**Background**

We sell toys under our own brand, online only. We want a caged hovering ball with a launch base: a small toy that a child of eight or more starts from the base, and that then floats by itself over the floor or an open hand. It has no remote control. Sets travel by parcel, and toys of this sort mostly come back because the cage is broken or the flight is wild.

**Goals**

- Hover unaided at a height that follows the floor or hand below, up to 1 m.
- 0.07 h of hovering (about 4 minutes) on one charge.
- Full lift of 0.5 N.
- Start and stop from the base.
- Recharge away from the mains, from cells sold in any shop, and also from any 5 V USB-A outlet.
- A works cost of at most 7 euros a set, for sale at about 25 euros.

**Constraints**

- 200,000 sets a year.
- Ball no more than 140 mm across and 40 g, so that it can be flown indoors near people.
- Base no more than 110 x 95 mm in plan.
- The rotor must not strike walls, furniture or the floor, whichever way the ball lands.
- A blocked rotor must shut itself off.
- The ball must survive a fall from 1 m on to a hard floor, and the boxed set a drop from the same height.
- USB-A is a fixed interface: plug shell 12.0 x 4.5 mm.
- Indoor use, with hair and carpet fluff about.
- Toy safety to EN 71-1 and EN IEC 62115.
- A damaged cage should be replaceable with a small screwdriver.

## Design

**What has to be lifted**

The 40 g limit and the cost rule this design. My mass budget comes to about 35 g for the ball, so it hovers on 0.34 N. The motor is 5 g, the cell 3.4 g, and cage and vanes about 17 g.

One rotor needs something to take its torque. A second, contra-rotating rotor with its own motor adds about 8 g and saves about 5 g of vanes. That puts the ball at 38 g before anything holds the pod, and adds a motor, a gear pair and a shaft to every set. I use fixed vanes in the rotor's wake instead. They take the swirl out of the air and so bear the torque. They cost only plastic, and the ball may turn slowly, since nobody steers it.

A cage at the full 140 mm could take a rotor of about 116 mm. That cuts the ideal hovering power by 12%, but cage and vanes grow by about a quarter, the ball gains some 4 g, and the power climbs back by 18%. I stay at 124.4 mm across the equator, with a 102 mm rotor. Its tips pass about 4.5 mm inside the ribs.

**Motor, gear and cell**

I estimate hover at 6,900 rpm and 4.9 mN m. A small coreless motor, 8.5 x 20 mm, gives about 0.65 mN m an ampere. Driving the rotor directly, it would need 4.9 / 0.65 = 7.5 A, more than the 5 A at which the cell's protection trips. One spur stage of 30 to 7 teeth brings the motor to 4.9 / (4.29 x 0.95) = 1.2 mN m, or 1.9 A. At 3.7 V the rotor reaches about 8,300 rpm and lifts 0.34 x (8,300 / 6,900)² = 0.49 N.

The motor stands beside the axis, with the lithium pouch cell opposite. At module 0.3 the centres are 0.3 x 37 / 2 = 5.55 mm apart, so the motor reaches 9.8 mm from the axis in a pod bore of 10.2 mm radius. A 9-tooth pinion with 39 teeth would push it out to 11.45 mm and widen the pod in the middle of the wake. Seven teeth need a shifted profile, which I accept. The pinion is PA6 and the gear acetal, greased, under a closed cap that keeps hair out.

One PA6 moulding, the drive frame, holds both the motor and the lower bush, so the gear centres depend mostly on one tool. Six crush ribs grip the motor. The 1.5 mm stainless shaft runs in two oil-filled bushes 12.9 mm apart. Lift presses the gear against a PTFE washer under the cap.

The cell's protection trips at 5 A: 5 x 0.65 x 4.29 = 14 mN m. I size the drive for 15. The shaft's neck, 1.3 mm thick, then sees 16 x 15 / (π x 1.3³) = 35 MPa. Until the trip, the winding's 0.42 ohm could pass up to 3.7 / 0.42 = 8.8 A, or 25 mN m; teeth and press fits must be worked out for that.

**Keeping it upright without electronics**

Electronic levelling needs sensors and at least two more actuators, which the cost doesn't allow. A weighted stabiliser bar, 78 mm long, rocks on the rotor head and keeps its plane when the ball tips. Two snap-on links pass the difference to the blade pair, which feathers on two trunnions.

The bar stands 9.5 mm over the blades and rocks 15° each way. Its ends then drop about 12 mm, below the blades' level, so it must not lie along them. It leads them by 40°.

The blades are one PP moulding, 0.8 mm thick at the edges and up to 1.6 mm at mid-chord near the root, against twist. Ball joints and pin have 0.05 mm of play each, and 3 x 0.05 / 9 mm leaves about a degree of lash. Tighter joints would drag.

**Cage and vanes**

At 200,000 sets a year the plastic pieces that we make are injection moulded, and slides in the tools are worth avoiding. The cage is therefore two PP halves that part at the equator and draw along the axis. Their bars have hexagonal sections that release from both mould halves. The vane wheel's rim lies between the two flanges, and four 1.4 mm screws hold all three layers. PP is light and bends before it cracks.

Seven of the eight vanes are 0.7 mm thick. Motor and cell don't balance: 5 g x 5.55 mm against 3.4 g x 4 mm leaves 14 g mm. The vane on the cell's side is 1.25 mm thick and makes that up without a separate weight.

The pod hangs in the vane wheel's hub, and two struts from its floor stand on the cage's bottom ring. Floor and struts are one PA6 moulding, because the pod's weight comes down through them in a fall.

**Sensing the floor**

An infrared diode looks down through a black tube, and a 38 kHz receiver beside it reads the echo. The controller sets the motor's power from that. Ultrasound would need a larger transducer pair beside a noisy rotor. The same receiver takes the start and stop signal from a diode in the base.

**A base that also feeds the ball**

Charging contacts in the seat would need rings on the ball, since it may be set down at any angle. A lead works from any USB-A outlet, so I buy one finished, with its 4.2 V charger in the plug and a slim barrel plug for the ball.

The base holds four AA cells and a 5 V regulator behind a USB-A socket. AAA cells hold less than half the charge, and AA fit: side by side they need a bay of 59 x 56 mm in a base of 96 x 83 mm. The shells are ABS, which keeps its shape. The battery door has a captive screw, as a toy's should. The circuit has a resetting fuse and protection against reversed cells.

The bottom ring drops over a round seat 32 mm across. The ball's sensor tube clears the seat by 0.9 mm.

**Wires, assembly and repair**

Everything electrical in the ball turns with it, so no slip ring is needed. Two motor wires and two cell wires run to a round board in the pod floor. The motor's lie in loops, so that the pod can be opened with them soldered.

The drive frame, with motor, bush and cell, goes into the vane wheel. The shaft follows and the gears mesh in sight, before the cap is screwed on. The rotor head is pressed on, barrel and floor close the pod with two screws, the struts' feet are screwed to the bottom ring from below, and the upper cage goes on last.

Four screws free a bent upper cage, and two more, under the struts' feet, free the lower one. Staked feet would tie it to the pod floor, and the receiver's leads, which pass through that floor and are soldered to the board, would then call for a soldering iron. The feet are 3.4 mm thick, to take 1.4 mm screws. The screws' heads are sunk 0.6 mm above the ring's underside, so that the ball doesn't stand on them.

**Check against the brief**

The model that follows still lacks four changes named below: motor winding, cell, finger guard and pod switch. All four must be made before its release.

- Ball size: met, 124.4 mm of at most 140.
- Ball mass: about 35 g by my budget, which leaves 5 g for the larger cell, the longer pod and the added bars together; to be weighed with them.
- Base: met, 96 x 83 mm of at most 110 x 95.
- Lift: missed by a shade, 0.49 N by calculation. The motor needs a faster winding, as 0.5 N takes 6,900 x √(0.5 / 0.34) = 8,370 rpm, and more to make up for the lift that the added bars cost; it will draw more current. To be tested with the bars on.
- Hovering time: missed slightly by my estimate, and to be tested. The motor is pulsed, so the cell gives about 1.54 A on average. The rated charge lasts 0.13 Ah / 1.54 A = 0.084 h, but at twelve times its hourly rate the cell sags and gives less. I count on a little under 4 minutes. A longer cell with the same 5 A protection must go in, its size set by discharge tests at the changed ball's hovering current; it will add weight and lengthen the pod. The thick vane must be matched to it, and the base's seat lowered, as the sensor tube clears that by only 0.9 mm.
- Unaided hover, height up to 1 m, and start and stop from the base: to be tested. If the ball sways, the bar's weights must change. A dark floor returns less light, and may call for more than the emitter's 30 mA.
- Charging from shop cells and from USB-A: provided for, with a plug shell of 12.0 x 4.5 mm; to be tested.
- Rotor kept off its surroundings: met at rest on flat surfaces, by the 4 mm or more inside the ribs; a landing hard enough to bend the ribs, or on a sharp corner that reaches between them, is to be tested.
- Blocked rotor: the cell's protection trips at 5 A; to be tested, also at part power. If the pulses don't trip it there, the controller must cut the motor.
- Falls: to be tested. From 1 m the ball brings 0.34 J. Ribs of 1.6 to 2.2 mm will bend in a hard knock, and heavier ones would cost flight time. If they break or reach the blades, they must be thickened all the same. The box isn't in the model yet: it has to be designed, and dropped from 1 m with the set inside.
- Hair and fluff: the gears are closed in; to be tested.
- Toy safety: missed at the rotor, the rest to be tested. The gap between guard and rib is about 14.5 mm at the rotor, so a finger can reach the blades. This is the point I trust least. More bars must close the cage, above and below the rotor too, until the test finger of EN 71-1 can't reach blades or stabiliser bar. Their spacing has to be worked out; they cost weight and lift, and the base's button, the pod's switch and the ball's charging socket must be placed where a hand still reaches them.
- Replaceable cage: met for its two halves, with four screws for the upper half and two more for the lower. The vane wheel, whose rim lies between them, comes off only with a soldering iron; whether it counts as cage is still to be asked of the buyer. If it does, the four wires to the pod's board need plugs.
- Cost: not costed; quotes must show whether the set stays within 7 euros. The single motor, the fixed vanes, the moulds without slides for the cage and the bought lead serve it.

Two smaller weak spots remain. The base's button lies under the seated ball and, until it is moved for the added bars, is reached between the ribs. The pod's switch cuts only the controller's supply, so the cell stays connected to the motor circuit. It must work a MOSFET in the cell's lead instead, which cuts both.

design.py (build123d, millimetres) builds the pieces and their assembly, and ends with product, the parts list, where each made piece names the folder of its shop programs. Its other words: bodies: what moves as one, the first standing still; joins: how the copies of a body hold; joints: a tree, each at 0 in the pose drawn; holds_by: the pair that keeps a setting, or hand, or load; loose: taken away before the rest moves; stops: copies that meet at the end of a range; loops: pins that close a linkage; couples: gears, screws, belts and cables; springs: their two ends; cables: drawn only; order: each copy with the way it comes from, and how far; show: about six seconds of the product at work; beside: lies by the product; yearly: how many are made in a year; spec: the ratings, loads, sizes and flows of such a product; turn: leaves its place by turning; drives: what moves each axis; balances: it walks, flies, swims or balances. Part 1 of 2:

FILE: design.py
"""Caged hovering ball with its launch base and charging lead."""

from functools import cache
from math import acos, asin, atan2, cos, degrees, hypot, pi, radians, sin, sqrt, tan

from build123d import *


ON_FLOOR = (Align.CENTER, Align.CENTER, Align.MIN)
DRAFT = 0.7  # degrees, on hidden walls and posts
SLOPE = tan(radians(DRAFT))
LONG_SLOPE = tan(radians(0.6))  # on long bores, legs and the partition
PLAY = 0.2  # on the diameter of moulded running and slip fits

# Tapping screws: diameter, pilot hole, clearance hole
BALL_SCREW, BALL_PILOT, BALL_CLEAR = 1.4, 1.1, 1.6
BOARD_SCREW, BOARD_PILOT, BOARD_CLEAR = 1.7, 1.35, 2.0
BASE_SCREW, BASE_PILOT, BASE_CLEAR = 2.2, 1.75, 2.5

# Cage; z = 0 is the equator
RIBS, RIB_START = 8, 22.5
BAND_T, BAND_OUT = 1.1, 62.2  # the vane wheel's rim, between the two flanges
HOOP_R, HOOP_Z = (56.9, 57.6), (-2.4, 1.7)  # the upright hoop inside it, which the vanes run into
FLANGE_T, FLANGE_INSET = 1.3, 0.1
UPPER = dict(side=1, radius=59.5, centre=1.2, rib=(2.2, 1.9), flange=61.7, pole_r=17.4, pole_d=2.3, ring_r=48.1, ring=(3.0, 1.6))
LOWER = dict(side=-1, radius=58.6, centre=0.55, rib=(1.9, 1.55), flange=61.3, pole_r=17.9, pole_d=2.0, ring_r=47.8, ring=(2.4, 1.2))
GUARD_BAR, GUARD_FOOT, GUARD_APEX = (1.8, 1.55), 7.0, 0.55  # width and depth; half spread at the flange and at the ring
GUARD_PLATE_Z, GUARD_PLATE_T = (13.8, 18.6), 0.66
LUG_R, LUG_D, LUG_ANGLE, LUG_H, LUG_BOSS_H = 56.3, 3.6, 73, 2.0, 3.2
GUSSET_R, GUSSET_T = 60.6, 0.8  # from each lug's boss out on to the flange
PEG_R, PEG_D, PEG_ANGLE = 60.7, 0.9, 31  # pegs that clock the three layers
STRUT_ANGLE, STRUT_ROOT, STRUT_END, STRUT_TOP, STRUT_FOOT = 112.5, (3.8, 2.4), (2.5, 2.2), (10.1, -38.2), (18.7, -51.5)
FOOT_D, FOOT_TOP, SOCKET_D, SOCKET_TOP, SOCKET_BASE = 3.4, -48.3, 4.4, -52.5, -56.5
FOOT_SCREW_Z, FOOT_PILOT_L = -55.6, 3.5  # the screws' heads stay above the underside of the bottom ring

# Vane wheel
VANE_LEAN, VANE_OFFSET = 9, 1.7
VANE_T = 0.7  # the thinnest wall that fills
VANE_FLARE_X, VANE_FLARE = 52.5, 0.1  # from here each side flares toward the hoop, by so much a millimetre
BALANCE_VANE, BALANCE_VANE_T = 0, 1.25  # the vane opposite the motor is thicker, and balances it
VANE = [(11.0, -7.3), (23.0, -7.3), (30.0, 0.3), (57.2, 0.3), (57.2, -2.2), (55.3, -4.0), (53.5, -15.0), (49.0, -26.5), (26.5, -26.5), (23.5, -16.0), (11.0, -16.0)]
PIP_X, PIP_W, PIP_H = 20.0, 0.9, 0.8  # on the upper edge of each vane's root
VANE_ROUNDS = {(23.0, -7.3): 2, (30.0, 0.3): 4, (53.5, -15.0): 40, (49.0, -26.5): 3, (26.5, -26.5): 4, (23.5, -16.0): 2}
SLEEVE_TOP, SLEEVE_BOTTOM, SLEEVE_D = -7.0, -17.5, 24.0
SLEEVE_BORE = 21.5
EAR_R, EAR_W, EAR_ANGLE = 13.3, 3.6, 135

# Pod; its own +x, where the cell lies, points along a rib
POD_TURN = 22.5
POD_D, POD_SEAM, POD_BOTTOM = 22.3, -35.5, -39.5
POD_WALL, CAP_WALL, BARREL_TOP = 0.75, 1.1, -16.0
POD_FLOOR = POD_BOTTOM + POD_WALL
CAP_D, CAP_TOP, NOSE_D, NOSE_TOP = 18.8, -0.4, 4.6, 8.5
CAP_ROOF = CAP_TOP - CAP_WALL
BARREL_TABS = (110, 243, 340)  # on the floor; they centre the barrel
VENTS, VENT_R, VENT_W = (-60, -36, -12, 12, 36, 60, 126, 150, 174), (5.2, 8.8), 1.6  # air leaves by slots in the floor

# Drive frame
DECK_TOP, DECK_T, DECK_D = SLEEVE_TOP, 0.8, SLEEVE_BORE - PLAY
DECK_UNDER = DECK_TOP - DECK_T
SPIGOT_D, SPIGOT_H, SPIGOT_WALL = 16.3, 1.5, 0.8  # centres the cap
LEGS, LEG_D = [(-1.0, way * 7.3) for way in (1, -1)], 3.4  # the floor is screwed to them, through the flight board
PARTITION_X, PARTITION_BOTTOM = (-0.7, 0.5), -30.0  # between the legs; it screens the cell from the motor, and carries it
MOTOR_D, MOTOR_L, MOTOR_BOSS_D, MOTOR_SHAFT_D, MOTOR_SHAFT_L = 8.5, 20.0, 3.0, 1.0, 5.5
MOTOR_END = DECK_UNDER - MOTOR_L
CUP_D, CUP_BOTTOM = 10.2, -13.5  # the motor's socket
CRUSH_RIBS, CRUSH_RIB_D, CRUSH = 6, 0.8, 0.2  # ribs that grip the motor, and their interference
CELL_SIZE, CELL_ROUND, CELL_TERRACE = (6.0, 15.0, 22.0), 1.0, (2.6, 13.0, 3.0)  # its thin end holds the protection circuit
CELL_PAD, END_GAP = (0.5, 10.0, 17.0), 0.3
CELL_END = DECK_UNDER - END_GAP - CELL_SIZE[2]
STOP_RIBS, STOP_RIB_R, STOP_RIB_T = ((180, MOTOR_END), (50, CELL_END), (-50, CELL_END)), 8.6, 1.0  # in the barrel, under motor and cell

# Flight board; it lies level in the floor, and has the pod's x and y
FLIGHT_BOARD_D, FLIGHT_BOARD_T, FLIGHT_SCREW_HOLE, TAB_NOTCH_D = 20.0, 0.8, 1.7, 3.0
FLIGHT_BOARD_Z = POD_SEAM - FLIGHT_BOARD_T
AIR_BITES = [(10.0, 55, 5.0), (10.5, 325, 10.4)]  # radius, angle and diameter
MOTOR_HOLES, CELL_HOLES, WIRE_HOLE = [(1.3, 4.3), (-1.0, 3.9)], [(1.9, 6.6), (-4.3, -1.2)], 0.8  # plus, minus
BOARD_BOSS_D, POD_SCREW_WELL = 4.4, (2.9, 1.3)  # under the board, and the counterbore in it
EMITTER_AT, TUBE_D, TUBE_L, COLLAR_D, COLLAR_H = (1.0, -1.0), 5.2, 13.5, 6.8, 0.9
TUBE_TOP, TUBE_WALL, LED_PITCH = FLIGHT_BOARD_Z - 0.1, 0.75, 2.54
RECEIVER_SIZE, RECEIVER_LENS_D, RECEIVER_R, RECEIVER_ANGLE, RECEIVER_DROP = (2.8, 5.8, 6.5), 4.0, 7.6, 210, 1.2
JACK_ANGLE, JACK_R, JACK_W, JACK_NOSE_D = 20, (2.8, 9.8, 10.9), 4.0, 3.4  # radii of its back, its front and its nose
JACK_LEGS = [(4.0, 0.0), (7.5, 1.3), (7.5, -1.3)]  # pin, sleeve and break contact: outward and across
POD_SWITCH_ANGLE, SLIDER_W, SLIDER_T, SLIDER_TIP = 150, 2.9, 1.6, 12.7
# The MSK-12C02 switch hangs under the board. Its sizes run outward from its origin, and across
POD_SWITCH_R, POD_SWITCH_CASE, POD_SWITCH_KNOB, POD_SWITCH_TRAVEL = 6.7, ((-1.0, 1.6), 6.7, 1.4), (2.0, 1.3, 0.8), 1.5
POD_SWITCH_PINS, POD_SWITCH_PEGS, POD_SWITCH_PEG_HOLE = (2.25, -0.75, -2.25), [(0.33, way * 1.5) for way in (1, -1)], 0.9
POD_SWITCH_TABS = [(x, way * 3.65) for x in (-0.78, 1.43) for way in (1, -1)]
SLIDER_WINGS = (0.9, 5.8)  # inside the wall, thickness and span

# Spur stage, 30 / 7 = 4.29 : 1; the pinion's profile is shifted out and the gear's in
MODULE, PINION_TEETH, GEAR_TEETH, PRESSURE_ANGLE, GEAR_SHIFT, BACKLASH = 0.3, 7, 30, 20, 0.55, 0.06
RATIO = GEAR_TEETH / PINION_TEETH
MOTOR_AT = (-MODULE * (PINION_TEETH + GEAR_TEETH) / 2, 0)
PINION_H, GEAR_Z, GEAR_FACE, GEAR_WEB, GEAR_RIM_D, GEAR_HUB_D, GEAR_H = 3.0, -4.7, 2.2, 1.0, 6.4, 3.6, 2.8
SHAFT_D, SHAFT_Z, SHAFT_L, PIN_CHAMFER = 1.5, -6.8, 27.8, 0.15
NECK_D, NECK_L = 1.3, 6.7  # the head's seat, slim enough for its knurl to pass the upper bush
BUSH_D, BUSH_L, BUSH_BOSS_D, SHAFT_WAY, WASHER_T = 2.5, 2.0, 4.2, 2.0, 0.2
STAKE_D, STAKE_H = 2.0, 0.4  # the lip that is staked over the upper bush
UPPER_BUSH_Z = NOSE_TOP - STAKE_H - BUSH_L
PRESS, BUSH_PRESS, PIN_PRESS = 0.04, 0.03, 0.02  # interference under the knurl, round the bushes, and on 1 mm pins

# Rotor; z = 0 is the feathering axis, x the span
BLADE_Z, BAR_RISE, BAR_LEAD, TEETER = 17.0, 9.5, 40, 15
BLADE_T, BLADE_ROOT, BLADE_TIP = 0.8, 7.5, 51.0
# Even stations from root to tip: leading edge y, z, trailing edge y, z, the camber, and the swell at mid-chord that keeps the root from twisting
BLADE = [(2.6, 0.8, -2.6, 0.8, 0.05, 0.6), (4.0, 1.0, -7.0, -1.5, 0.45, 0.8), (4.8, 1.0, -12.5, -4.6, 1.2, 0.5), (5.0, 1.0, -14.5, -5.6, 1.5, 0.1),
         (4.9, 1.0, -13.0, -4.6, 1.35, 0), (4.6, 1.0, -10.3, -3.1, 1.05, 0), (4.0, 1.0, -7.0, -1.6, 0.6, 0)]
HUB_L, HUB_W, HUB_T, HUB_SCREW_X = 17.4, 6.4, 1.6, 6.3
HEAD_D, HEAD_BELOW, HEAD_ABOVE = 3.4, 2.7, 11.3
HUB_WINDOW, TRUNNION_D, TRUNNION_X, BAR_PIN_D = (3.7, 4.3), 1.3, 4.0, 1.0  # the two pivots
HUB_SINK, KEEPER_BOSS_H = 0.5, 3.3  # counterbore and boss of the blade screws
STUD_R, STUD_BALL, STUD_NECK = 9.0, 2.0, 1.1
LINK_EYE, LINK_T, LINK_W = 3.8, 1.2, 1.3
LINK_THROAT, LINK_SLIT = 1.75, 0.5  # each eye is slit, and springs over its ball
PIVOT_PLAY, TRUNNION_PLAY = 0.05, 0.1  # on the diameter of the balls and the bar's pin, and of the trunnions
BAR_L, BAR_D, BAR_HUB = 78.0, 1.7, (8.0, 6.0, 2.6)
TIP_SIZE, TIP_TOP, TIP_ROUND = (9.0, 4.4, 3.5), 1.0, 0.95
WEIGHT_D, WEIGHT_L, WEIGHT_WINDOW = 2.5, 6.0, 1.6

# Base; z = 0 is the floor
CORNER, NOSE, WAIST = (37.4, 41.6), (48.0, 5.0), 38.0
UNDERSIDE, SEAM, SHOULDER, BASE_TOP, BEVEL, SIDE_SLOPE = 2.0, 24.0, 30.0, 35.0, 4.8, tan(radians(2))
WALL, LIP_H, LIP_T = 1.8, 1.5, 0.85
DISH_R, DISH_FLOOR_R, DISH_FLOOR, SEAT_R, SEAT_TOP = 27.7, 19.6, 31.5, 16.0, 38.0
FRONT_RECESS = (21.0, 36.0, 12.5)  # half width, face, height
SIDE_RECESS = (20.0, 39.0, 15.0)
BASE_FOOT = (21.5, 32.0)  # where a foot begins, in x and y
WEDGE_H = 1.0
WEDGES = [[(-28.2, 14.3), (-44.2, 19.0), (-44.4, 18.2), (-30.0, 10.3)], [(31.7, 4.8), (47.6, 0.8), (47.6, 1.7), (32.4, 8.0)]]
LENS_X, BUTTON_X, BUTTON_D, BUTTON_TOP, SWITCH_X, SWITCH_KNOB = 10.5, -33.0, 6.6, 36.5, 32.5, 2.4
BUTTON_TRAVEL, BUTTON_PLAY, SWITCH_TRAVEL, TACT_H = 0.3, 0.4, 3.0, 7.0
USB_MOUTH, USB_SHELL, USB_FRONT, USB_L = (12.5, 5.1), 0.3, -37.9, 13.7  # USB-A receptacle
BASE_BOARD_Z, BASE_BOARD_T = 22.5, 1.6
BOARD_TOP = BASE_BOARD_Z + BASE_BOARD_T
BASE_BOARD_BAR, BASE_BOARD_TONGUE = (78.0, 20.0), (28.0, 35.5)
BOARD_SCREWS = [(-23.0, 0.0), (23.0, 0.0), (-10.8, -27.0), (10.8, -27.0)]
BATTERY_PADS = [(-27.0, 7.0), (-27.0, -7.0)]  # plus, minus
CASE_SCREWS = [(sx * 34.6, sy * 26.6) for sx in (-1, 1) for sy in (-1, 1)]
WELL_D, BOSS_D = 5.0, 4.8

# Battery bay for four AA cells (IEC LR6, 14.5 x 50.5 at most)
AA_D, AA_L, AA_PITCH = 14.3, 50.3, 14.8
AA_Y = [(k - 1.5) * AA_PITCH for k in range(4)]
DOOR_T, DOOR_TAB_T, DOOR_SINK = 2.2, 1.1, 0.8
DOOR_TOP = UNDERSIDE + DOOR_T
AA_Z, BAY_ROOF = DOOR_TOP + 7.3, DOOR_TOP + 14.7
CONTACT_T, CONTACT_H, CONTACT_W, CONTACT_PLAY = 0.3, 14.2, 13.2, 0.15
BARB, BARB_L, BARB_AT = 0.4, 1.6, 11.0  # on both edges; they bite into the bay's rails
LEAF_W, LEAF_L, LEAF_ROOT, LEAF_ANGLE, LEAF_BEND_R, LEAF_GAP = 2.3, 1.9, 5.3, 25, 1.2, 0.45  # the ramp that a cell's pip bears on
LEAF_REACH = LEAF_BEND_R * (1 - cos(radians(LEAF_ANGLE))) + LEAF_L * sin(radians(LEAF_ANGLE)) + CONTACT_T
SPRING_D, SPRING_WIRE, SPRING_L, SPRING_FREE = 5.4, 0.5, 3.9, 6.7  # at each cell's flat end: 3 to 5.4 N on cells of 49.2 to 50.5
BAY_X, BAY_Y = (AA_L + LEAF_REACH + CONTACT_T + SPRING_L) / 2, 2 * AA_PITCH
TAB_W, TAB_L, TAB_HOLE = 2.6, 3.8, 1.0
DOOR_SCREW_X, DOOR_TAB_Y, DOOR_TAB_W, DOOR_GAP = -36.3, 14.0, 9.0, 0.3
DOOR_SCREW_L, DOOR_SCREW_PITCH, DOOR_SCREW_NECK, DOOR_LIP = 10.0, 0.99, (1.6, 5.5), (1.9, 0.8)  # the lip behind the thread keeps the screw in the door
DOOR_SCREW_Z = UNDERSIDE + DOOR_SINK
DOOR_PILOT_END = DOOR_SCREW_Z + DOOR_SCREW_L + 0.7
NAIL_Y, NAIL_W, NAIL_POCKET, NAIL_LEDGE = 13.0, 8.0, 3.0, 1.2  # a pocket beside the door, and a ledge under its edge

# Charging lead
CHARGER_SIZE, USB_PLUG = (34.0, 8.0, 15.0), (12.0, 4.5, 12.0)  # USB-A plug, lying on its edge
GRIP_D, GRIP_L, RELIEF_L, CORD_D = 6.0, 14.0, 5.0, 2.2
BARREL_PIN = (2.35, 0.7, 9.5)  # EIAJ RC-5320A class 1 plug

# How the set stands
BALL_TURN, ROTOR_TURN = 12.5, -2
CHARGER_AT, CHARGER_TURN, PLUG_AT, PLUG_TURN = (-7.0, -99.0), -35, (26.3, -71.5), -61
TIE_AT, TIE_R, TIE_D, TIE_TAIL = (-15.5, -54.4, 4.1), 3.3, 1.0, (-19.5, -60.3, 2.2)  # the twist tie round the bundled cord


def on_sphere(half, r):
    """Height of a cage half's bars at the radius r."""
    return half["side"] * (half["centre"] + sqrt(half["radius"] ** 2 - r**2))


BALL_Z = DISH_FLOOR + LOWER["pole_d"] / 2 - on_sphere(LOWER, LOWER["pole_r"])


def polar(r, angle):
    return r * cos(radians(angle)), r * sin(radians(angle))


def section(points, plane=Plane.XZ):
    """A polygon on a plane."""
    return Face(Wire.make_polygon([plane.from_local_coords(p) for p in points]))


def post(d, z0, z1, at=(0, 0), slope=SLOPE):
    """A drafted round post, d across at z0 and slimmer toward z1."""
    return Solid.make_cone(d / 2, d / 2 - abs(z1 - z0) * slope, abs(z1 - z0), Plane((*at, z0), z_dir=(0, 0, z1 - z0)))


def lead_in(d, z, way, at=(0, 0)):
    """The countersink at the mouth z of a bore that runs up (way = 1) or down (-1) from it."""
    return post(d + 0.4, z, z + 0.4 * way, at, 0.6)


def rod(d, start, end):
    way = Vector(end) - Vector(start)
    return Solid.make_cylinder(d / 2, way.length, Plane(start, z_dir=way))


def slab(x, y, z):
    """A box between the limits x, y and z."""
    return Solid.make_box(abs(x[1] - x[0]), abs(y[1] - y[0]), abs(z[1] - z[0]), Plane((min(x), min(y), min(z))))


def taper_block(x, y, z0, z1, slope=SLOPE):
    """A drafted block between the limits x and y at z0, slimmer toward z1."""
    ends = []
    for z, d in ((z0, 0), (z1, abs(z1 - z0) * slope)):
        (x0, x1), (y0, y1) = (min(x) + d, max(x) - d), (min(y) + d, max(y) - d)
        ends.append(Wire.make_polygon([(x0, y0, z), (x1, y0, z), (x1, y1, z), (x0, y1, z)]))
    return Solid.make_loft(ends, ruled=True)


# ---------------------------------------------------------------- cage


def meridian_bar(size, radius, centre, side, end, skew=0.0):
    """A bar that curves about the y axis from the equator to the latitude end. Its section is a
    hexagon, skewed so that its two rounded side ridges lie on the sphere where the mould parts."""
    axis, w, t = Axis((0, 0, centre), (0, -side, 0)), size[0] / 2, size[1] / 2
    with BuildSketch(Plane.XY.offset(centre)) as start:
        Polygon(*[(radius + u - skew * n, n) for u, n in ((0, -w), (t, -0.42 * w), (t, 0.42 * w), (0, w), (-t, 0.42 * w), (-t, -0.42 * w))], align=None)
        fillet(vertices().filter_by(lambda v: abs(v.Y) > 0.9 * w), 0.35)
    return Solid.revolve(start.sketch.face().rotate(axis, -3), end + 3, axis)


def guard_line(way):
    """In plan, the apex and the foot of one bar of the guard that stands on +x."""
    return [Vector(sqrt(r**2 - y**2), way * y) for r, y in ((UPPER["ring_r"], GUARD_APEX), (UPPER["radius"], GUARD_FOOT))]


def between_guard_bars(profile):
    """A section turned about z and cut off at the middles of a guard's two bars."""
    (apex, foot), (other_apex, other_foot) = guard_line(1), guard_line(-1)
    plan = Face(Wire.make_polygon([apex, foot * 2 - apex, other_foot * 2 - other_apex, other_apex]))
    return Solid.revolve(profile.rotate(Axis.Z, -15), 30, Axis.Z) & Solid.extrude(plan, (0, 0, UPPER["radius"]))


def guard_plate_corners():
    """A guard's cross plate stands steeper than the sphere, so that it draws from both mould halves."""
    (low_r, low), (high_r, high) = [(sqrt(UPPER["radius"] ** 2 - (z - UPPER["centre"]) ** 2), z) for z in GUARD_PLATE_Z]
    return [(low_r - GUARD_PLATE_T, low), (low_r + 0.04, low), (high_r + GUARD_PLATE_T, high), (high_r - 0.04, high)]


def lug_outline(reach):
    """A screw lug on +x, which runs out to the radius reach."""
    with BuildSketch() as outline:
        with Locations((LUG_R, 0)):
            Circle(LUG_D / 2)
            Rectangle(reach - LUG_R, LUG_D, align=(Align.MIN, Align.CENTER))
    return outline.sketch


def lug_gusset(side, height):
    """A fin from the boss of the lug on +x, which is so high, out on to the flange."""
    foot, top, knee = [side * (BAND_T / 2 + h) for h in (FLANGE_T - 0.2, height, FLANGE_T + 0.3)]
    root = LUG_R + LUG_D / 2 - 0.5
    return Solid.extrude(section([(root, foot), (GUSSET_R, foot), (GUSSET_R, knee), (root + 0.8, top), (root, top)], Plane.XZ.offset(GUSSET_T / 2)), (0, GUSSET_T, 0))


def cage_lattice(half):
    """Flange, ribs, latitude ring and polar ring of one half."""
    side, radius, face = half["side"], half["radius"], half["side"] * BAND_T / 2
    rib = meridian_bar(half["rib"], radius, side * half["centre"], side, degrees(acos(half["pole_r"] / radius)))
    with BuildPart() as lattice:
        with BuildSketch(Plane.XY.offset(face)):
            Circle(half["flange"])
            Circle(radius - FLANGE_INSET, mode=Mode.SUBTRACT)
        extrude(amount=side * FLANGE_T)
        with BuildSketch(Plane.XZ):
            with Locations((half["pole_r"], on_sphere(half, half["pole_r"]))):
                SlotOverall(half["pole_d"] + 0.3, half["pole_d"])
            # The latitude ring is a rounded hexagon along the sphere, which both mould halves draw from
            with Locations(Location((half["ring_r"], on_sphere(half, half["ring_r"])), -side * degrees(asin(half["ring_r"] / radius)))):
                w, t = half["ring"][0] / 2 + 0.2, half["ring"][1] / 2
                Polygon((-w, 0), (-0.2 * w, -t), (0.2 * w, -t), (w, 0), (0.2 * w, t), (-0.2 * w, t), align=None)
            corners = vertices().filter_by(lambda v: v.X > 2 * half["pole_r"]).sort_by(Axis.Y)
            fillet([corners[0], corners[-1]], 0.25)
        revolve(axis=Axis.Z)
        with PolarLocations(0, RIBS, RIB_START):
            add(rib)
        split(bisect_by=Plane.XY.offset(face), keep=Keep.TOP if side > 0 else Keep.BOTTOM)
    return lattice.part


def make_upper_cage():
    face, lattice = BAND_T / 2, cage_lattice(UPPER)
    guard = [between_guard_bars(section(guard_plate_corners()))]
    for way in (1, -1):
        apex, foot = guard_line(way)
        along = (foot - apex).normalized()
        middle, radius = foot - along * foot.dot(along), foot.dot(along)
        bar = meridian_bar(GUARD_BAR, radius, UPPER["centre"], 1, degrees(acos(apex.dot(along) / radius)), along.cross(middle).Z / radius)
        guard.append(bar.moved(Location(middle, (0, 0, degrees(atan2(along.Y, along.X))))))
    guard, lug = guard[0].fuse(*guard[1:]), lug_outline(UPPER["radius"] + 0.6)
    with BuildPart() as cage:
        add(lattice)
        with PolarLocations(0, RIBS):
            add(guard)
        split(bisect_by=Plane.XY.offset(face))
        with BuildSketch(Plane.XY.offset(face)):
            with PolarLocations(0, 4, LUG_ANGLE):
                add(lug)
        extrude(amount=FLANGE_T)
        with PolarLocations(0, 4, LUG_ANGLE):
            add(lug_gusset(1, LUG_H))
        with PolarLocations(LUG_R, 4, LUG_ANGLE):
            add(post(LUG_D - 0.2, face, face + LUG_H))
            Cylinder(BALL_CLEAR / 2, 4 * LUG_H, mode=Mode.SUBTRACT)
        with PolarLocations(PEG_R, 4, PEG_ANGLE):
            Cylinder((PEG_D + PLAY) / 2, 4 * FLANGE_T, mode=Mode.SUBTRACT)
    return cage.part


def make_lower_cage():
    face, lattice, lug = -BAND_T / 2, cage_lattice(LOWER), lug_outline(LOWER["radius"] + 0.6)
    with BuildPart() as cage:
        add(lattice)
        with BuildSketch(Plane.XY.offset(face)):
            with PolarLocations(0, 4, LUG_ANGLE):
                add(lug)
        extrude(amount=-FLANGE_T)
        with PolarLocations(0, 4, LUG_ANGLE):
            add(lug_gusset(-1, LUG_BOSS_H))
        with PolarLocations(LUG_R, 4, LUG_ANGLE):
            add(post(LUG_D - 0.2, face, face - LUG_BOSS_H))
            Cylinder(BALL_PILOT / 2, 4 * LUG_BOSS_H, mode=Mode.SUBTRACT)
        with PolarLocations(PEG_R, 4, PEG_ANGLE):
            add(post(PEG_D, face, face + BAND_T + FLANGE_T, slope=3 * SLOPE))
        # Sockets that the feet of the pod's struts stand on, sunk for the heads of their screws
        with PolarLocations(STRUT_FOOT[0], 2, STRUT_ANGLE):
            add(post(SOCKET_D, SOCKET_BASE, SOCKET_TOP))
            add(rod(BALL_CLEAR, (0, 0, SOCKET_BASE), (0, 0, SOCKET_TOP)), mode=Mode.SUBTRACT)
            add(rod(POD_SCREW_WELL[0], (0, 0, FOOT_SCREW_Z), (0, 0, SOCKET_BASE - 1)), mode=Mode.SUBTRACT)
    return cage.part


VANES = [(RIB_START + k * 360 / RIBS, BALANCE_VANE_T if k == BALANCE_VANE else VANE_T) for k in range(RIBS)]


VANE_PLANE = Plane((0, VANE_OFFSET, 0), x_dir=(1, 0, 0), z_dir=(0, -cos(radians(VANE_LEAN)), sin(radians(VANE_LEAN))))


@cache
def vane(t):
    """The vane of thickness t on +x."""
    (root, edge), end = VANE[0], HOOP_R[1]
    flank = [(root - 1, t / 2), (VANE_FLARE_X, t / 2), (end, t / 2 + VANE_FLARE * (end - VANE_FLARE_X))]
    with BuildPart() as blade:
        with BuildSketch(VANE_PLANE):
            Polygon(*VANE[::-1], align=None)
            for corner, radius in VANE_ROUNDS.items():
                fillet(vertices().sort_by_distance(corner)[0], radius)
            with Locations((PIP_X, edge)):
                Rectangle(PIP_W, 2 * PIP_H)
        extrude(amount=2 * t, both=True)
        with BuildSketch(Plane(VANE_PLANE.origin, x_dir=(1, 0, 0), z_dir=VANE_PLANE.y_dir)):
            Polygon(*[(x, -y) for x, y in flank], *flank[::-1], align=None)
        extrude(amount=end, both=True, mode=Mode.INTERSECT)
    return blade.part


def make_vane_wheel():
    vanes, lug = [vane(t).rotate(Axis.Z, turn) for turn, t in VANES], lug_outline(HOOP_R[1])
    with BuildPart() as wheel:
        with BuildSketch(Plane.XY.offset(HOOP_Z[0])):
            Circle(HOOP_R[1])
            Circle(HOOP_R[0], mode=Mode.SUBTRACT)
            with PolarLocations(LUG_R, 4, LUG_ANGLE):
                Rectangle(2 * LUG_D, LUG_D + 0.6, mode=Mode.SUBTRACT)  # room for the cage's lugs
        extrude(amount=HOOP_Z[1] - HOOP_Z[0])
        with BuildSketch():
            Circle(BAND_OUT)
            Circle(HOOP_R[0], mode=Mode.SUBTRACT)
            with PolarLocations(0, 4, LUG_ANGLE):
                add(lug)
            with PolarLocations(LUG_R, 4, LUG_ANGLE):
                Circle(BALL_CLEAR / 2, mode=Mode.SUBTRACT)
            with PolarLocations(PEG_R, 4, PEG_ANGLE):
                Circle((PEG_D + PLAY) / 2, mode=Mode.SUBTRACT)
        extrude(amount=BAND_T / 2, both=True)
        add(post(SLEEVE_D, SLEEVE_BOTTOM, SLEEVE_TOP))
        add(vanes)
        # Two bosses, and notches over them that key the drive frame
        with PolarLocations(EAR_R, 2, EAR_ANGLE):
            add(post(EAR_W + 0.3, SLEEVE_BOTTOM, DECK_UNDER))
            add(slab((-EAR_W, EAR_W), (-EAR_W / 2 - 0.1, EAR_W / 2 + 0.1), (DECK_UNDER, 0)), mode=Mode.SUBTRACT)
            add(rod(BALL_PILOT, (0, 0, DECK_TOP), (0, 0, DECK_TOP - 5.8)), mode=Mode.SUBTRACT)
        add(post(SLEEVE_BORE + 2 * LONG_SLOPE * (SLEEVE_TOP - BARREL_TOP), BARREL_TOP, SLEEVE_TOP, slope=LONG_SLOPE), mode=Mode.SUBTRACT)
        add(rod(POD_D + PLAY, (0, 0, SLEEVE_BOTTOM), (0, 0, BARREL_TOP)), mode=Mode.SUBTRACT)
    return wheel.part


# ---------------------------------------------------------------- drive and pod


def gear_outline(teeth, shift, tip, root, thinning):
    """Involute teeth, the first on +x; tip and root are in modules from the shifted pitch line."""
    pitch_r, alpha = MODULE * teeth / 2, radians(PRESSURE_ANGLE)
    base_r, tip_r, root_r = pitch_r * cos(alpha), pitch_r + (shift + tip) * MODULE, pitch_r + (shift - root) * MODULE
    first_r, thickness = max(base_r, root_r), MODULE * (pi / 2 + 2 * shift * tan(alpha)) - thinning

    def half_angle(r):
        a = acos(min(base_r / r, 1))
        return degrees(thickness / (2 * pitch_r) + tan(alpha) - alpha - tan(a) + a)

    radii, step = [first_r + (tip_r - first_r) * (k / 4) ** 1.5 for k in range(5)], 360 / teeth
    with BuildSketch() as outline:
        with BuildLine():
            for at in (k * step for k in range(teeth)):
                for way in (-1, 1):
                    Spline(*[polar(r, at + way * half_angle(r)) for r in radii])
                    if root_r < first_r:
                        Line(polar(root_r, at + way * half_angle(first_r)), polar(first_r, at + way * half_angle(first_r)))
                ThreePointArc(*[polar(tip_r, at + k * half_angle(tip_r)) for k in (-1, 0, 1)])
                ThreePointArc(*[polar(root_r, at + a) for a in (half_angle(first_r), step / 2, step - half_angle(first_r))])
        make_face()
    return outline.sketch


def make_motor_pinion():
    """Its tips are short, so that they keep a land, and chamfered where the gear slides in."""
    outline, bore = gear_outline(PINION_TEETH, GEAR_SHIFT, 0.83, 1.2, 0), MOTOR_SHAFT_D - PIN_PRESS
    reach = outline.bounding_box().max.X + 0.1
    with BuildPart() as pinion:
        extrude(outline, amount=PINION_H, dir=(0, 0, 1))
        revolve(section([(reach - 0.4, PINION_H), (reach, PINION_H - 0.4), (reach, PINION_H)]), Axis.Z, mode=Mode.SUBTRACT)
        Cylinder(bore / 2, PINION_H, align=ON_FLOOR, mode=Mode.SUBTRACT)
        chamfer(edges().filter_by(GeomType.CIRCLE).filter_by(lambda e: e.radius < bore * 0.6).sort_by(Axis.Z)[0], 0.1)
    return pinion.part


def make_rotor_gear():
    """Moulded round the shaft's lower knurl."""
    outline = gear_outline(GEAR_TEETH, -GEAR_SHIFT, 1.0, 1.1, BACKLASH)
    with BuildPart() as gear:
        extrude(outline, amount=GEAR_FACE, dir=(0, 0, 1))
        add(rod(GEAR_RIM_D, (0, 0, GEAR_WEB), (0, 0, GEAR_FACE)), mode=Mode.SUBTRACT)
        Cylinder(GEAR_HUB_D / 2, GEAR_H, align=ON_FLOOR)
        Cylinder(SHAFT_D / 2, GEAR_H, align=ON_FLOOR, mode=Mode.SUBTRACT)
    return gear.part


def ears(z, height):
    """The pair of ears that the frame and the cap share."""
    with BuildPart() as pair:
        with BuildSketch(Plane.XY.offset(z)):
            SlotCenterToCenter(2 * EAR_R, EAR_W, rotation=EAR_ANGLE - POD_TURN)
            with PolarLocations(EAR_R, 2, EAR_ANGLE - POD_TURN):
                Circle(BALL_CLEAR / 2, mode=Mode.SUBTRACT)
        extrude(amount=height)
    return pair.part


def make_drive_frame():
    """One moulding sets the gears' centres: it holds the motor and the lower bush. Its legs carry the pod's floor."""
    ear_pair, seat, boss_top = ears(DECK_UNDER, DECK_T), BUSH_D - BUSH_PRESS, SHAFT_Z + BUSH_L
    with BuildPart() as frame:
        # Ears, motor socket and a lobe centre the deck in the sleeve; the rotor's air enters the gap between them
        with BuildSketch(Plane.XY.offset(DECK_UNDER)):
            Circle(CAP_D / 2)
            with Locations((DECK_D / 4, 0)):
                SlotOverall(DECK_D / 2, EAR_W)
            with Locations(MOTOR_AT):
                Circle(CUP_D / 2)
        extrude(amount=DECK_T)
        add(ear_pair)
        add(rod(SPIGOT_D, (0, 0, DECK_TOP), (0, 0, DECK_TOP + SPIGOT_H)))
        chamfer(edges().sort_by(Axis.Z)[-1], 0.3)
        add(rod(SPIGOT_D - 2 * SPIGOT_WALL, (0, 0, DECK_TOP), (0, 0, DECK_TOP + SPIGOT_H)), mode=Mode.SUBTRACT)
        # Seat of the lower bush
        add(post(BUSH_BOSS_D, DECK_TOP, boss_top))
        add(rod(seat, (0, 0, SHAFT_Z), (0, 0, boss_top)), mode=Mode.SUBTRACT)
        add(rod(SHAFT_WAY, (0, 0, SHAFT_Z - 0.3), (0, 0, SHAFT_Z)), mode=Mode.SUBTRACT)
        add(lead_in(seat, boss_top, -1), mode=Mode.SUBTRACT)
        add(taper_block(PARTITION_X, [y for _, y in LEGS], DECK_UNDER, PARTITION_BOTTOM, LONG_SLOPE))
        with Locations(*LEGS):
            add(post(LEG_D, DECK_UNDER, POD_SEAM, slope=LONG_SLOPE))
            add(rod(BALL_PILOT, (0, 0, POD_SEAM), (0, 0, POD_SEAM + 4.5)), mode=Mode.SUBTRACT)
        # The motor's socket is straight, and webbed to the partition; the motor's boss centres it in the deck
        add(taper_block((PARTITION_X[0] - 1.2, 0), (-2.2, 2.2), DECK_UNDER, CUP_BOTTOM))
        with Locations(MOTOR_AT):
            add(post(CUP_D, DECK_UNDER, CUP_BOTTOM))
            add(rod(MOTOR_D + 0.1, (0, 0, DECK_UNDER), (0, 0, CUP_BOTTOM)), mode=Mode.SUBTRACT)
            add(rod(MOTOR_BOSS_D + 0.04, (0, 0, DECK_UNDER), (0, 0, DECK_TOP)), mode=Mode.SUBTRACT)
            with PolarLocations((MOTOR_D - CRUSH + CRUSH_RIB_D) / 2, CRUSH_RIBS, 180 / CRUSH_RIBS):
                add(rod(CRUSH_RIB_D, (0, 0, DECK_UNDER), (0, 0, CUP_BOTTOM + 0.5)))
                add(post(CRUSH_RIB_D, CUP_BOTTOM + 0.5, CUP_BOTTOM, slope=0.6))
    return frame.part


def gear_cap(nose_top, mouth):
    ear_pair = ears(DECK_TOP, CAP_WALL)
    with BuildPart() as cap:
        add(post(CAP_D, DECK_TOP, CAP_TOP))
        fillet(edges().sort_by(Axis.Z)[-1], 0.6)
        add(post(NOSE_D, CAP_TOP, nose_top))
        chamfer(edges().sort_by(Axis.Z)[-1], 0.35)
        add(ear_pair)
        add(post(SPIGOT_D + 0.15, DECK_TOP, CAP_ROOF), mode=Mode.SUBTRACT)
        # Shaft way and the seat of the upper bush
        add(post(SHAFT_WAY + 0.1, CAP_ROOF, UPPER_BUSH_Z, slope=LONG_SLOPE), mode=Mode.SUBTRACT)
        add(rod(BUSH_D - BUSH_PRESS, (0, 0, UPPER_BUSH_Z), (0, 0, UPPER_BUSH_Z + BUSH_L)), mode=Mode.SUBTRACT)
        add(rod(mouth, (0, 0, UPPER_BUSH_Z + BUSH_L), (0, 0, nose_top)), mode=Mode.SUBTRACT)
    return cap.part


def make_gear_cap():
    """The nose is staked over the upper bush; the lower one is shut in by the gear."""
    return gear_cap(NOSE_TOP, STAKE_D)


POD_LOWER_D = POD_D - 2 * SLOPE * (BARREL_TOP - POD_SEAM)
POD_BORE = POD_LOWER_D - 2 * POD_WALL
JACK_Z, SLIDER_TOP = POD_SEAM + JACK_W / 2, FLIGHT_BOARD_Z - PLAY / 2


def jack_notch():
    """Open toward the seam; the jack's nose in it clocks the barrel."""
    with BuildPart() as notch:
        with BuildSketch(Plane.YZ.offset(JACK_R[1] - 0.5)):
            with Locations((0, JACK_Z - JACK_W / 2)):
                SlotCenterToCenter(JACK_W, JACK_NOSE_D + PLAY, rotation=90)
        extrude(amount=3 * POD_WALL)
    return notch.part.rotate(Axis.Z, JACK_ANGLE)


def make_pod_barrel():
    notch = jack_notch()
    with BuildPart() as barrel:
        add(post(POD_D, BARREL_TOP, POD_SEAM))
        add(post(POD_D - 2 * POD_WALL, BARREL_TOP, POD_SEAM), mode=Mode.SUBTRACT)
        chamfer(edges().group_by(Axis.Z)[0].sort_by(SortBy.RADIUS)[-1], 0.2)
        for angle, end in STOP_RIBS:
            with Locations(Rot(0, 0, angle)):
                add(taper_block((STOP_RIB_R, POD_BORE / 2 + 0.4), (-STOP_RIB_T / 2, STOP_RIB_T / 2), POD_SEAM, end - END_GAP))
        add(notch, mode=Mode.SUBTRACT)
    return barrel.part


def make_pod_floor():
    """The feet of its struts are screwed to the cage's bottom ring from below."""
    (top_r, top_z), (foot_r, foot_z), wall_r = STRUT_TOP, STRUT_FOOT, POD_BORE / 2
    with BuildPart() as strut:
        along = Plane((top_r, 0, top_z), x_dir=(0, 1, 0), z_dir=(foot_r - top_r, 0, foot_z - top_z))
        with BuildSketch(along):
            Ellipse(STRUT_ROOT[0] / 2, STRUT_ROOT[1] / 2, rotation=90)
        with BuildSketch(along.offset(hypot(foot_r - top_r, foot_z - top_z))):
            Ellipse(STRUT_END[0] / 2, STRUT_END[1] / 2, rotation=90)
        loft()
        add(post(FOOT_D, SOCKET_TOP, FOOT_TOP, (foot_r, 0)))
        add(rod(BALL_PILOT, (foot_r, 0, SOCKET_TOP), (foot_r, 0, SOCKET_TOP + FOOT_PILOT_L)), mode=Mode.SUBTRACT)
    with BuildPart() as floor:
        add(post(POD_LOWER_D + 0.1, POD_BOTTOM, POD_SEAM))
        chamfer(edges().sort_by(Axis.Z)[0], 0.3)
        with PolarLocations(0, 2, STRUT_ANGLE - POD_TURN):
            add(strut.part)
        add(post(POD_BORE, POD_SEAM, POD_FLOOR), mode=Mode.SUBTRACT)
        with Locations(*[Rot(0, 0, angle) for angle in BARREL_TABS]):
            add(taper_block((wall_r - 1.05, wall_r + 0.3), (-0.9, 0.9), POD_FLOOR, POD_SEAM))
            add(taper_block((wall_r - 1.0, wall_r - PLAY / 2), (-0.85, 0.85), POD_SEAM, POD_SEAM + 1.4, 4 * SLOPE))
        # Ribs lead each strut's load through the board's boss into the frame's leg
        with PolarLocations(0, 2, STRUT_ANGLE - POD_TURN):
            add(taper_block((LEGS[0][1], wall_r + 0.3), (-0.6, 0.6), POD_FLOOR, FLIGHT_BOARD_Z - 0.3))
        with Locations(*LEGS):
            add(post(BOARD_BOSS_D, POD_FLOOR, FLIGHT_BOARD_Z, slope=0.2))
            add(rod(POD_SCREW_WELL[0], (0, 0, POD_BOTTOM - 1), (0, 0, POD_BOTTOM + POD_SCREW_WELL[1])), mode=Mode.SUBTRACT)
            add(rod(BALL_CLEAR, (0, 0, POD_BOTTOM), (0, 0, FLIGHT_BOARD_Z)), mode=Mode.SUBTRACT)
        add(rod(COLLAR_D, (*EMITTER_AT, POD_BOTTOM), (*EMITTER_AT, POD_BOTTOM - COLLAR_H)))
        # Openings for the sensor tube, the receiver's leads and the air
        with BuildSketch(Plane.XY.offset(POD_FLOOR)):
            with Locations(EMITTER_AT):
                Circle((TUBE_D + PLAY) / 2)
            with PolarLocations(RECEIVER_R, 1, RECEIVER_ANGLE):
                SlotCenterToCenter(2 * LED_PITCH, 1.0, rotation=90)
            for angle in VENTS:
                with PolarLocations(sum(VENT_R) / 2, 1, angle):
                    SlotOverall(VENT_R[1] - VENT_R[0], VENT_W)
        extrude(amount=-POD_WALL - COLLAR_H, mode=Mode.SUBTRACT)
        # Window for the switch's slider
        half = (SLIDER_W + POD_SWITCH_TRAVEL) / 2 + PLAY
        with Locations(Rot(0, 0, POD_SWITCH_ANGLE)):
            add(slab((wall_r - 1, wall_r + 2), (-half, half), (SLIDER_TOP - SLIDER_T - 0.15, POD_SEAM)), mode=Mode.SUBTRACT)
    return floor.part


def make_sensor_tube():
    """A black cup, its end on z = 0. It shuts the emitter in on all sides but one, and so screens the receiver."""
    with BuildPart() as tube:
        add(post(TUBE_D, -TUBE_L, 0))
        add(post(TUBE_D - 2 * TUBE_WALL, -TUBE_L, -TUBE_WALL), mode=Mode.SUBTRACT)
        with GridLocations(LED_PITCH, 0, 2, 1):
            Cylinder(WIRE_HOLE / 2, 2 * TUBE_WALL, mode=Mode.SUBTRACT)
    return tube.part


def make_switch_slider():
    """A fork over the switch's knob, its top on z = 0; its wings keep it in the pod, and a nail bears on its tip."""
    face, (reach, width, _), (wing_t, span) = POD_SWITCH_CASE[0][1], POD_SWITCH_KNOB, SLIDER_WINGS
    on_back = (Align.MIN, Align.CENTER)
    with BuildPart() as slider:
        with BuildSketch():
            with Locations((face + 0.1, 0)):
                RectangleRounded(SLIDER_TIP - POD_SWITCH_R - face - 0.1, SLIDER_W, 0.4, align=on_back)
                Rectangle(wing_t, span, align=on_back)
                Rectangle(reach, width + 0.06, align=on_back, mode=Mode.SUBTRACT)
        extrude(amount=-SLIDER_T)
    return slider.part


def make_rotor_shaft():
    """Knurled for the gear and the head."""
    with BuildPart() as shaft:
        Cylinder(SHAFT_D / 2, SHAFT_L - NECK_L, align=ON_FLOOR)
        Cylinder(NECK_D / 2, SHAFT_L, align=ON_FLOOR)
        ends = edges().filter_by(GeomType.CIRCLE).sort_by(Axis.Z)
        chamfer([ends[0], ends[-1]], PIN_CHAMFER)
    return shaft.part


def in_pod(angle, outward, across=0.0):
    """A place in the pod's plan, measured along and across the radius at that angle."""
    return tuple(a + b for a, b in zip(polar(outward, angle), polar(across, angle + 90)))


EMITTER_HOLES = [(EMITTER_AT[0] + way * LED_PITCH / 2, EMITTER_AT[1]) for way in (-1, 1)]  # cathode, anode
# The receiver hangs with its leads up and its lens outward, so that pin 1 is on the right of one who faces it: OUT, GND, VS
RECEIVER_HOLES = [in_pod(RECEIVER_ANGLE, RECEIVER_R, across) for across in (LED_PITCH, 0, -LED_PITCH)]
JACK_HOLES = [in_pod(JACK_ANGLE, *leg) for leg in JACK_LEGS]


def make_flight_board():
    with BuildPart() as board:
        with BuildSketch():
            Circle(FLIGHT_BOARD_D / 2)
            for r, angle, d in (*AIR_BITES, *[(POD_BORE / 2 - 0.1, angle, TAB_NOTCH_D) for angle in BARREL_TABS]):
                with Locations(polar(r, angle)):
                    Circle(d / 2, mode=Mode.SUBTRACT)
            pegs = [in_pod(POD_SWITCH_ANGLE, POD_SWITCH_R + x, y) for x, y in POD_SWITCH_PEGS]
            for d, places in ((FLIGHT_SCREW_HOLE, LEGS), (POD_SWITCH_PEG_HOLE, pegs), (WIRE_HOLE, [*EMITTER_HOLES, *RECEIVER_HOLES, *JACK_HOLES, *MOTOR_HOLES, *CELL_HOLES])):
                with Locations(*places):
                    Circle(d / 2, mode=Mode.SUBTRACT)
        extrude(amount=FLIGHT_BOARD_T)
    return board.part


# ---------------------------------------------------------------- rotor


def ball_stud(root):
    """An arm along +x from the radius root, with the ball that a link snaps on."""
    neck = STUD_R - STUD_BALL / 2 * cos(asin(STUD_NECK / STUD_BALL))
    with BuildPart() as stud:
        with BuildSketch():
            with BuildLine():
                Polyline((neck, STUD_NECK / 2), (neck - 0.7, STUD_NECK / 2), (root, 1.0), (root, 0), (STUD_R + STUD_BALL / 2, 0))
                ThreePointArc((STUD_R + STUD_BALL / 2, 0), (STUD_R, STUD_BALL / 2), (neck, STUD_NECK / 2))
            make_face()
        revolve(axis=Axis.X)
    return stud.part.rotate(Axis.X, 50)


def blade_stations():
    return [(BLADE_ROOT + (BLADE_TIP - BLADE_ROOT) * k / (len(BLADE) - 1), *row) for k, row in enumerate(BLADE)]


def camber_line(station, side=0):
    """The middle line of a section, or its upper (side = 1) or lower (-1) face."""
    x, lead_y, lead_z, trail_y, trail_z, camber, swell = station
    edge, middle = side * BLADE_T / 2, camber + side * (BLADE_T + swell) / 2
    return [Vector(x, lead_y, lead_z + edge), Vector(x, (lead_y + trail_y) / 2, (lead_z + trail_z) / 2 + middle), Vector(x, trail_y, trail_z + edge)]


def blade_section(station):
    upper, lower = camber_line(station, 1), camber_line(station, -1)
    return Face(Wire([Edge.make_three_point_arc(*upper), Edge.make_line(upper[2], lower[2]), Edge.make_three_point_arc(*lower[::-1]), Edge.make_line(lower[0], upper[0])]))


def hub_plate():
    """The outline that the blades' hub and its keeper share."""
    with BuildSketch() as outline:
        SlotOverall(HUB_L, HUB_W)
        RectangleRounded(*HUB_WINDOW, 0.8, mode=Mode.SUBTRACT)
    return outline.sketch


def trunnion_bore():
    return rod(TRUNNION_D + TRUNNION_PLAY, (-TRUNNION_X - 0.15, 0, 0), (TRUNNION_X + 0.15, 0, 0))


def make_blade_pair():
    plate, stud = hub_plate(), ball_stud(HUB_W / 2 - 0.6)
    with BuildPart() as blade:
        loft([blade_section(station) for station in blade_stations()])
    with BuildPart() as pair:
        extrude(plate, amount=HUB_T)
        with PolarLocations(0, 2):
            add(blade.part)
        with PolarLocations(0, 2, 90):
            add(stud)
        add(slab((-3, 3), (-HUB_W / 2 - 0.1, HUB_W / 2 + 0.1), (-2, 0)), mode=Mode.SUBTRACT)  # room for the keeper
        add(trunnion_bore(), mode=Mode.SUBTRACT)
        with PolarLocations(HUB_SCREW_X, 2):
            Cylinder(BALL_CLEAR / 2, 4 * HUB_T, mode=Mode.SUBTRACT)
            add(rod(2.2 * BALL_SCREW, (0, 0, HUB_T - HUB_SINK), (0, 0, HUB_T)), mode=Mode.SUBTRACT)
    return pair.part


def make_blade_keeper():
    plate = hub_plate()
    with BuildPart() as keeper:
        extrude(plate, amount=-HUB_T)
        with PolarLocations(HUB_SCREW_X, 2):
            add(rod(3.0, (0, 0, 0), (0, 0, -KEEPER_BOSS_H)))
            Cylinder(BALL_PILOT / 2, 2 * KEEPER_BOSS_H, mode=Mode.SUBTRACT)
        add(trunnion_bore(), mode=Mode.SUBTRACT)
    return keeper.part


def make_rotor_head():
    """The stabiliser lies along x and rocks about y; the blades' trunnions lag behind it."""
    with BuildPart() as head:
        add(post(HEAD_D, 0, HEAD_ABOVE))
        add(post(HEAD_D, 0, -HEAD_BELOW))
        chamfer(edges().sort_by(Axis.Z)[-1], 0.4)
        add(rod(TRUNNION_D, (*polar(-TRUNNION_X, -BAR_LEAD), 0), (*polar(TRUNNION_X, -BAR_LEAD), 0)))
        add(rod(NECK_D - PRESS, (0, 0, -HEAD_BELOW), (0, 0, NECK_L - HEAD_BELOW)), mode=Mode.SUBTRACT)
        chamfer(edges().group_by(Axis.Z)[0].sort_by(SortBy.RADIUS)[0], 0.3)
        add(rod(BAR_PIN_D - PIN_PRESS, (0, -HEAD_D, BAR_RISE), (0, HEAD_D, BAR_RISE)), mode=Mode.SUBTRACT)
    return head.part


WEIGHT_X, WEIGHT_Z = (BAR_L - TIP_SIZE[0]) / 2, TIP_TOP - TIP_SIZE[2] / 2


def make_stabiliser_bar():
    # The window's ends meet the head at the full teeter
    head_r = HEAD_D / 2 - SLOPE * (BAR_RISE - BAR_HUB[2] / 2)
    window = 2 * (head_r + BAR_HUB[2] / 2 * sin(radians(TEETER))) / cos(radians(TEETER))
    stud, weight = ball_stud(BAR_HUB[1] / 2 - 0.5), make_bar_weight()
    # A tip is rounded against drag, and moulded round its weight, which the mould holds through two windows
    with BuildPart() as tip:
        with BuildSketch():
            RectangleRounded(*TIP_SIZE[:2], 1.4)
        extrude(amount=TIP_SIZE[2] / 2, both=True)
        fillet([e for f in faces().filter_by(Axis.Z) for e in f.edges()], TIP_ROUND)
    with BuildPart() as bar:
        with BuildSketch():
            RectangleRounded(*BAR_HUB[:2], 2.2)
        extrude(amount=BAR_HUB[2] / 2, both=True)
        add(rod(BAR_D, (-WEIGHT_X, 0, 0), (WEIGHT_X, 0, 0)))
        with PolarLocations(0, 2, 90 - BAR_LEAD):
            add(stud)
        with Locations((WEIGHT_X, 0, WEIGHT_Z), (-WEIGHT_X, 0, WEIGHT_Z)):
            add(tip.part)
            add(weight, mode=Mode.SUBTRACT)
            Box(WEIGHT_L, WEIGHT_WINDOW, TIP_SIZE[2], mode=Mode.SUBTRACT)
        with BuildSketch():
            RectangleRounded(window, 2 * head_r + PLAY, 0.7)
        extrude(amount=BAR_HUB[2], both=True, mode=Mode.SUBTRACT)
        add(rod(BAR_PIN_D + PIVOT_PLAY, (0, -BAR_HUB[1] / 2, 0), (0, BAR_HUB[1] / 2, 0)), mode=Mode.SUBTRACT)
    return bar.part


def make_bar_pin():
    """Knurled in the middle, where the head grips it."""
    with BuildPart() as pin:
        Cylinder(BAR_PIN_D / 2, BAR_HUB[1], align=ON_FLOOR)
        chamfer(edges().filter_by(GeomType.CIRCLE), PIN_CHAMFER)
    return pin.part


def make_bar_weight():
    with BuildPart() as weight:
        Cylinder(WEIGHT_D / 2, WEIGHT_L, rotation=(0, 90, 0))
    return weight.part


def make_link():
    with BuildPart() as link:
        with BuildSketch():
            Rectangle(BAR_RISE, LINK_W)
            with PolarLocations(BAR_RISE / 2, 2):
                Circle(LINK_EYE / 2)
                Circle(LINK_THROAT / 2, mode=Mode.SUBTRACT)
                Rectangle(LINK_SLIT, LINK_EYE, align=(Align.CENTER, Align.MIN), mode=Mode.SUBTRACT)
        extrude(amount=LINK_T / 2, both=True)
        with PolarLocations(BAR_RISE / 2, 2):
            Sphere((STUD_BALL + PIVOT_PLAY) / 2, mode=Mode.SUBTRACT)
    return link.part


# ---------------------------------------------------------------- base


def base_outline(inset, z):
    """The base in plan, set in from the seam's outline, at the height z."""
    (cx, cy), (nx, ny) = CORNER, NOSE
    with BuildSketch() as outline:
        with BuildLine():
            for s in (1, -1):
                Polyline((s * cx, -s * cy), (s * nx, -s * ny), (s * nx, s * ny), (s * cx, s * cy))
                ThreePointArc((s * cx, s * cy), (0, s * WAIST), (-s * cx, s * cy))
        make_face()
        if inset:
            offset(amount=-inset, kind=Kind.INTERSECTION)
        fillet(vertices(), 1.2)
    return outline.face().moved(Location((0, 0, z)))

def dish_cut(t):
    """The dish round the seat and all above it, t under the skin."""
    slope = (BASE_TOP - DISH_FLOOR) / (DISH_R - DISH_FLOOR_R)
    rim = DISH_R + 0.2 * t + 4 / slope
    return section([(0, SEAT_TOP - t), (SEAT_R - 0.6 - t, SEAT_TOP - t), (SEAT_R - 0.2 - t, SEAT_TOP - 0.4 - t), (SEAT_R - t, DISH_FLOOR - t), (DISH_FLOOR_R + 0.2 * t, DISH_FLOOR - t), (rim, BASE_TOP + 4 - t), (rim, SEAT_TOP + 4), (0, SEAT_TOP + 4)])


@cache
def top_body(t):
    """The top shell as a solid, t under its skin."""
    lean = SIDE_SLOPE * (SHOULDER - SEAM)
    levels = [base_outline(t, SEAM), base_outline(t + lean, SHOULDER - 0.4 * t), base_outline(BEVEL + 0.4 * t, BASE_TOP - t)]
    with BuildPart() as body:
        loft(levels, ruled=True)
        add(rod(2 * SEAT_R + 2, (0, 0, SHOULDER - 2), (0, 0, SEAT_TOP + 1)))
        revolve(dish_cut(t), Axis.Z, mode=Mode.SUBTRACT)
    return body.part


USB_WINDOW = (USB_MOUTH[0] + 2 * USB_SHELL + 1.2, BOARD_TOP + USB_MOUTH[1] + 2 * USB_SHELL + 0.4)  # width, top


def usb_notch(z0):
    return taper_block((-USB_WINDOW[0] / 2 - 0.1, USB_WINDOW[0] / 2 + 0.1), (-WAIST - 1, -WAIST + 4), z0, USB_WINDOW[1])


def make_base_top():
    skin, room, rebate = top_body(0), top_body(WALL), base_outline(WALL - LIP_T - 0.05, SEAM)
    with BuildPart() as wedges:
        for corners in WEDGES:
            for way in (1, -1):
                extrude(section([(x, way * y) for x, y in corners], Plane.XY.offset(SHOULDER + 0.3)), amount=8, dir=(0, 0, 1), taper=2)
        add(skin.moved(Location((0, 0, WEDGE_H))), mode=Mode.INTERSECT)
    with BuildPart() as posts:
        for at in CASE_SCREWS:
            add(post(BOSS_D + 0.3, BASE_TOP, SEAM, at))
            add(post(BASE_PILOT + 0.1, SEAM, SEAM + 7.5, at), mode=Mode.SUBTRACT)
        for at in BOARD_SCREWS:
            add(post(BOSS_D - 0.6, BASE_TOP, BOARD_TOP, at))
            add(rod(BOARD_PILOT, (*at, BOARD_TOP), (*at, BOARD_TOP + 5.5)), mode=Mode.SUBTRACT)
    with BuildPart() as shell:
        add(skin)
        add(wedges.part)
        add(taper_block((-8.7, 8.7), (-WAIST + 0.35, -WAIST + 5), SHOULDER - 1, USB_WINDOW[1] + 1.5))  # hood over the socket
        add(room.cut(posts.part), mode=Mode.SUBTRACT)
        add(Solid.extrude(rebate, (0, 0, LIP_H + 0.1)).cut(posts.part), mode=Mode.SUBTRACT)
        add(usb_notch(SEAM - 1), mode=Mode.SUBTRACT)
        with BuildSketch(Plane.XY.offset(SHOULDER)):
            with Locations((-LENS_X, 0), (LENS_X, 0)):
                Circle(1.6)
            with Locations((BUTTON_X, 0)):
                Circle(BUTTON_D / 2 + 0.2)
            with Locations((SWITCH_X, 0)):
                Rectangle(SWITCH_KNOB + 0.8, SWITCH_KNOB + SWITCH_TRAVEL + 1.0)
        extrude(amount=SEAT_TOP - SHOULDER, mode=Mode.SUBTRACT)
    return shell.part


def door_outline(grow):
    with BuildSketch() as outline:
        RectangleRounded(2 * (BAY_X + WALL + grow), 2 * (BAY_Y + WALL + grow), 2.5 + grow)
        with Locations((DOOR_SCREW_X / 2, 0)):
            SlotCenterToCenter(-DOOR_SCREW_X, 7 + 2 * grow)
    return outline.sketch


def nail_pocket(grow):
    with BuildSketch() as outline:
        with Locations((-BAY_X - WALL, NAIL_Y)):
            RectangleRounded(2 * (NAIL_POCKET + grow), NAIL_W + 2 * grow, 1.2 + grow)
    return outline.sketch


def bay_block(t):
    """The battery bay, grown by t; it has its true size at the roof."""
    more = t + SLOPE * (BAY_ROOF + t)
    return taper_block((-BAY_X - more, BAY_X + more), (-BAY_Y - more, BAY_Y + more), 0, BAY_ROOF + t)
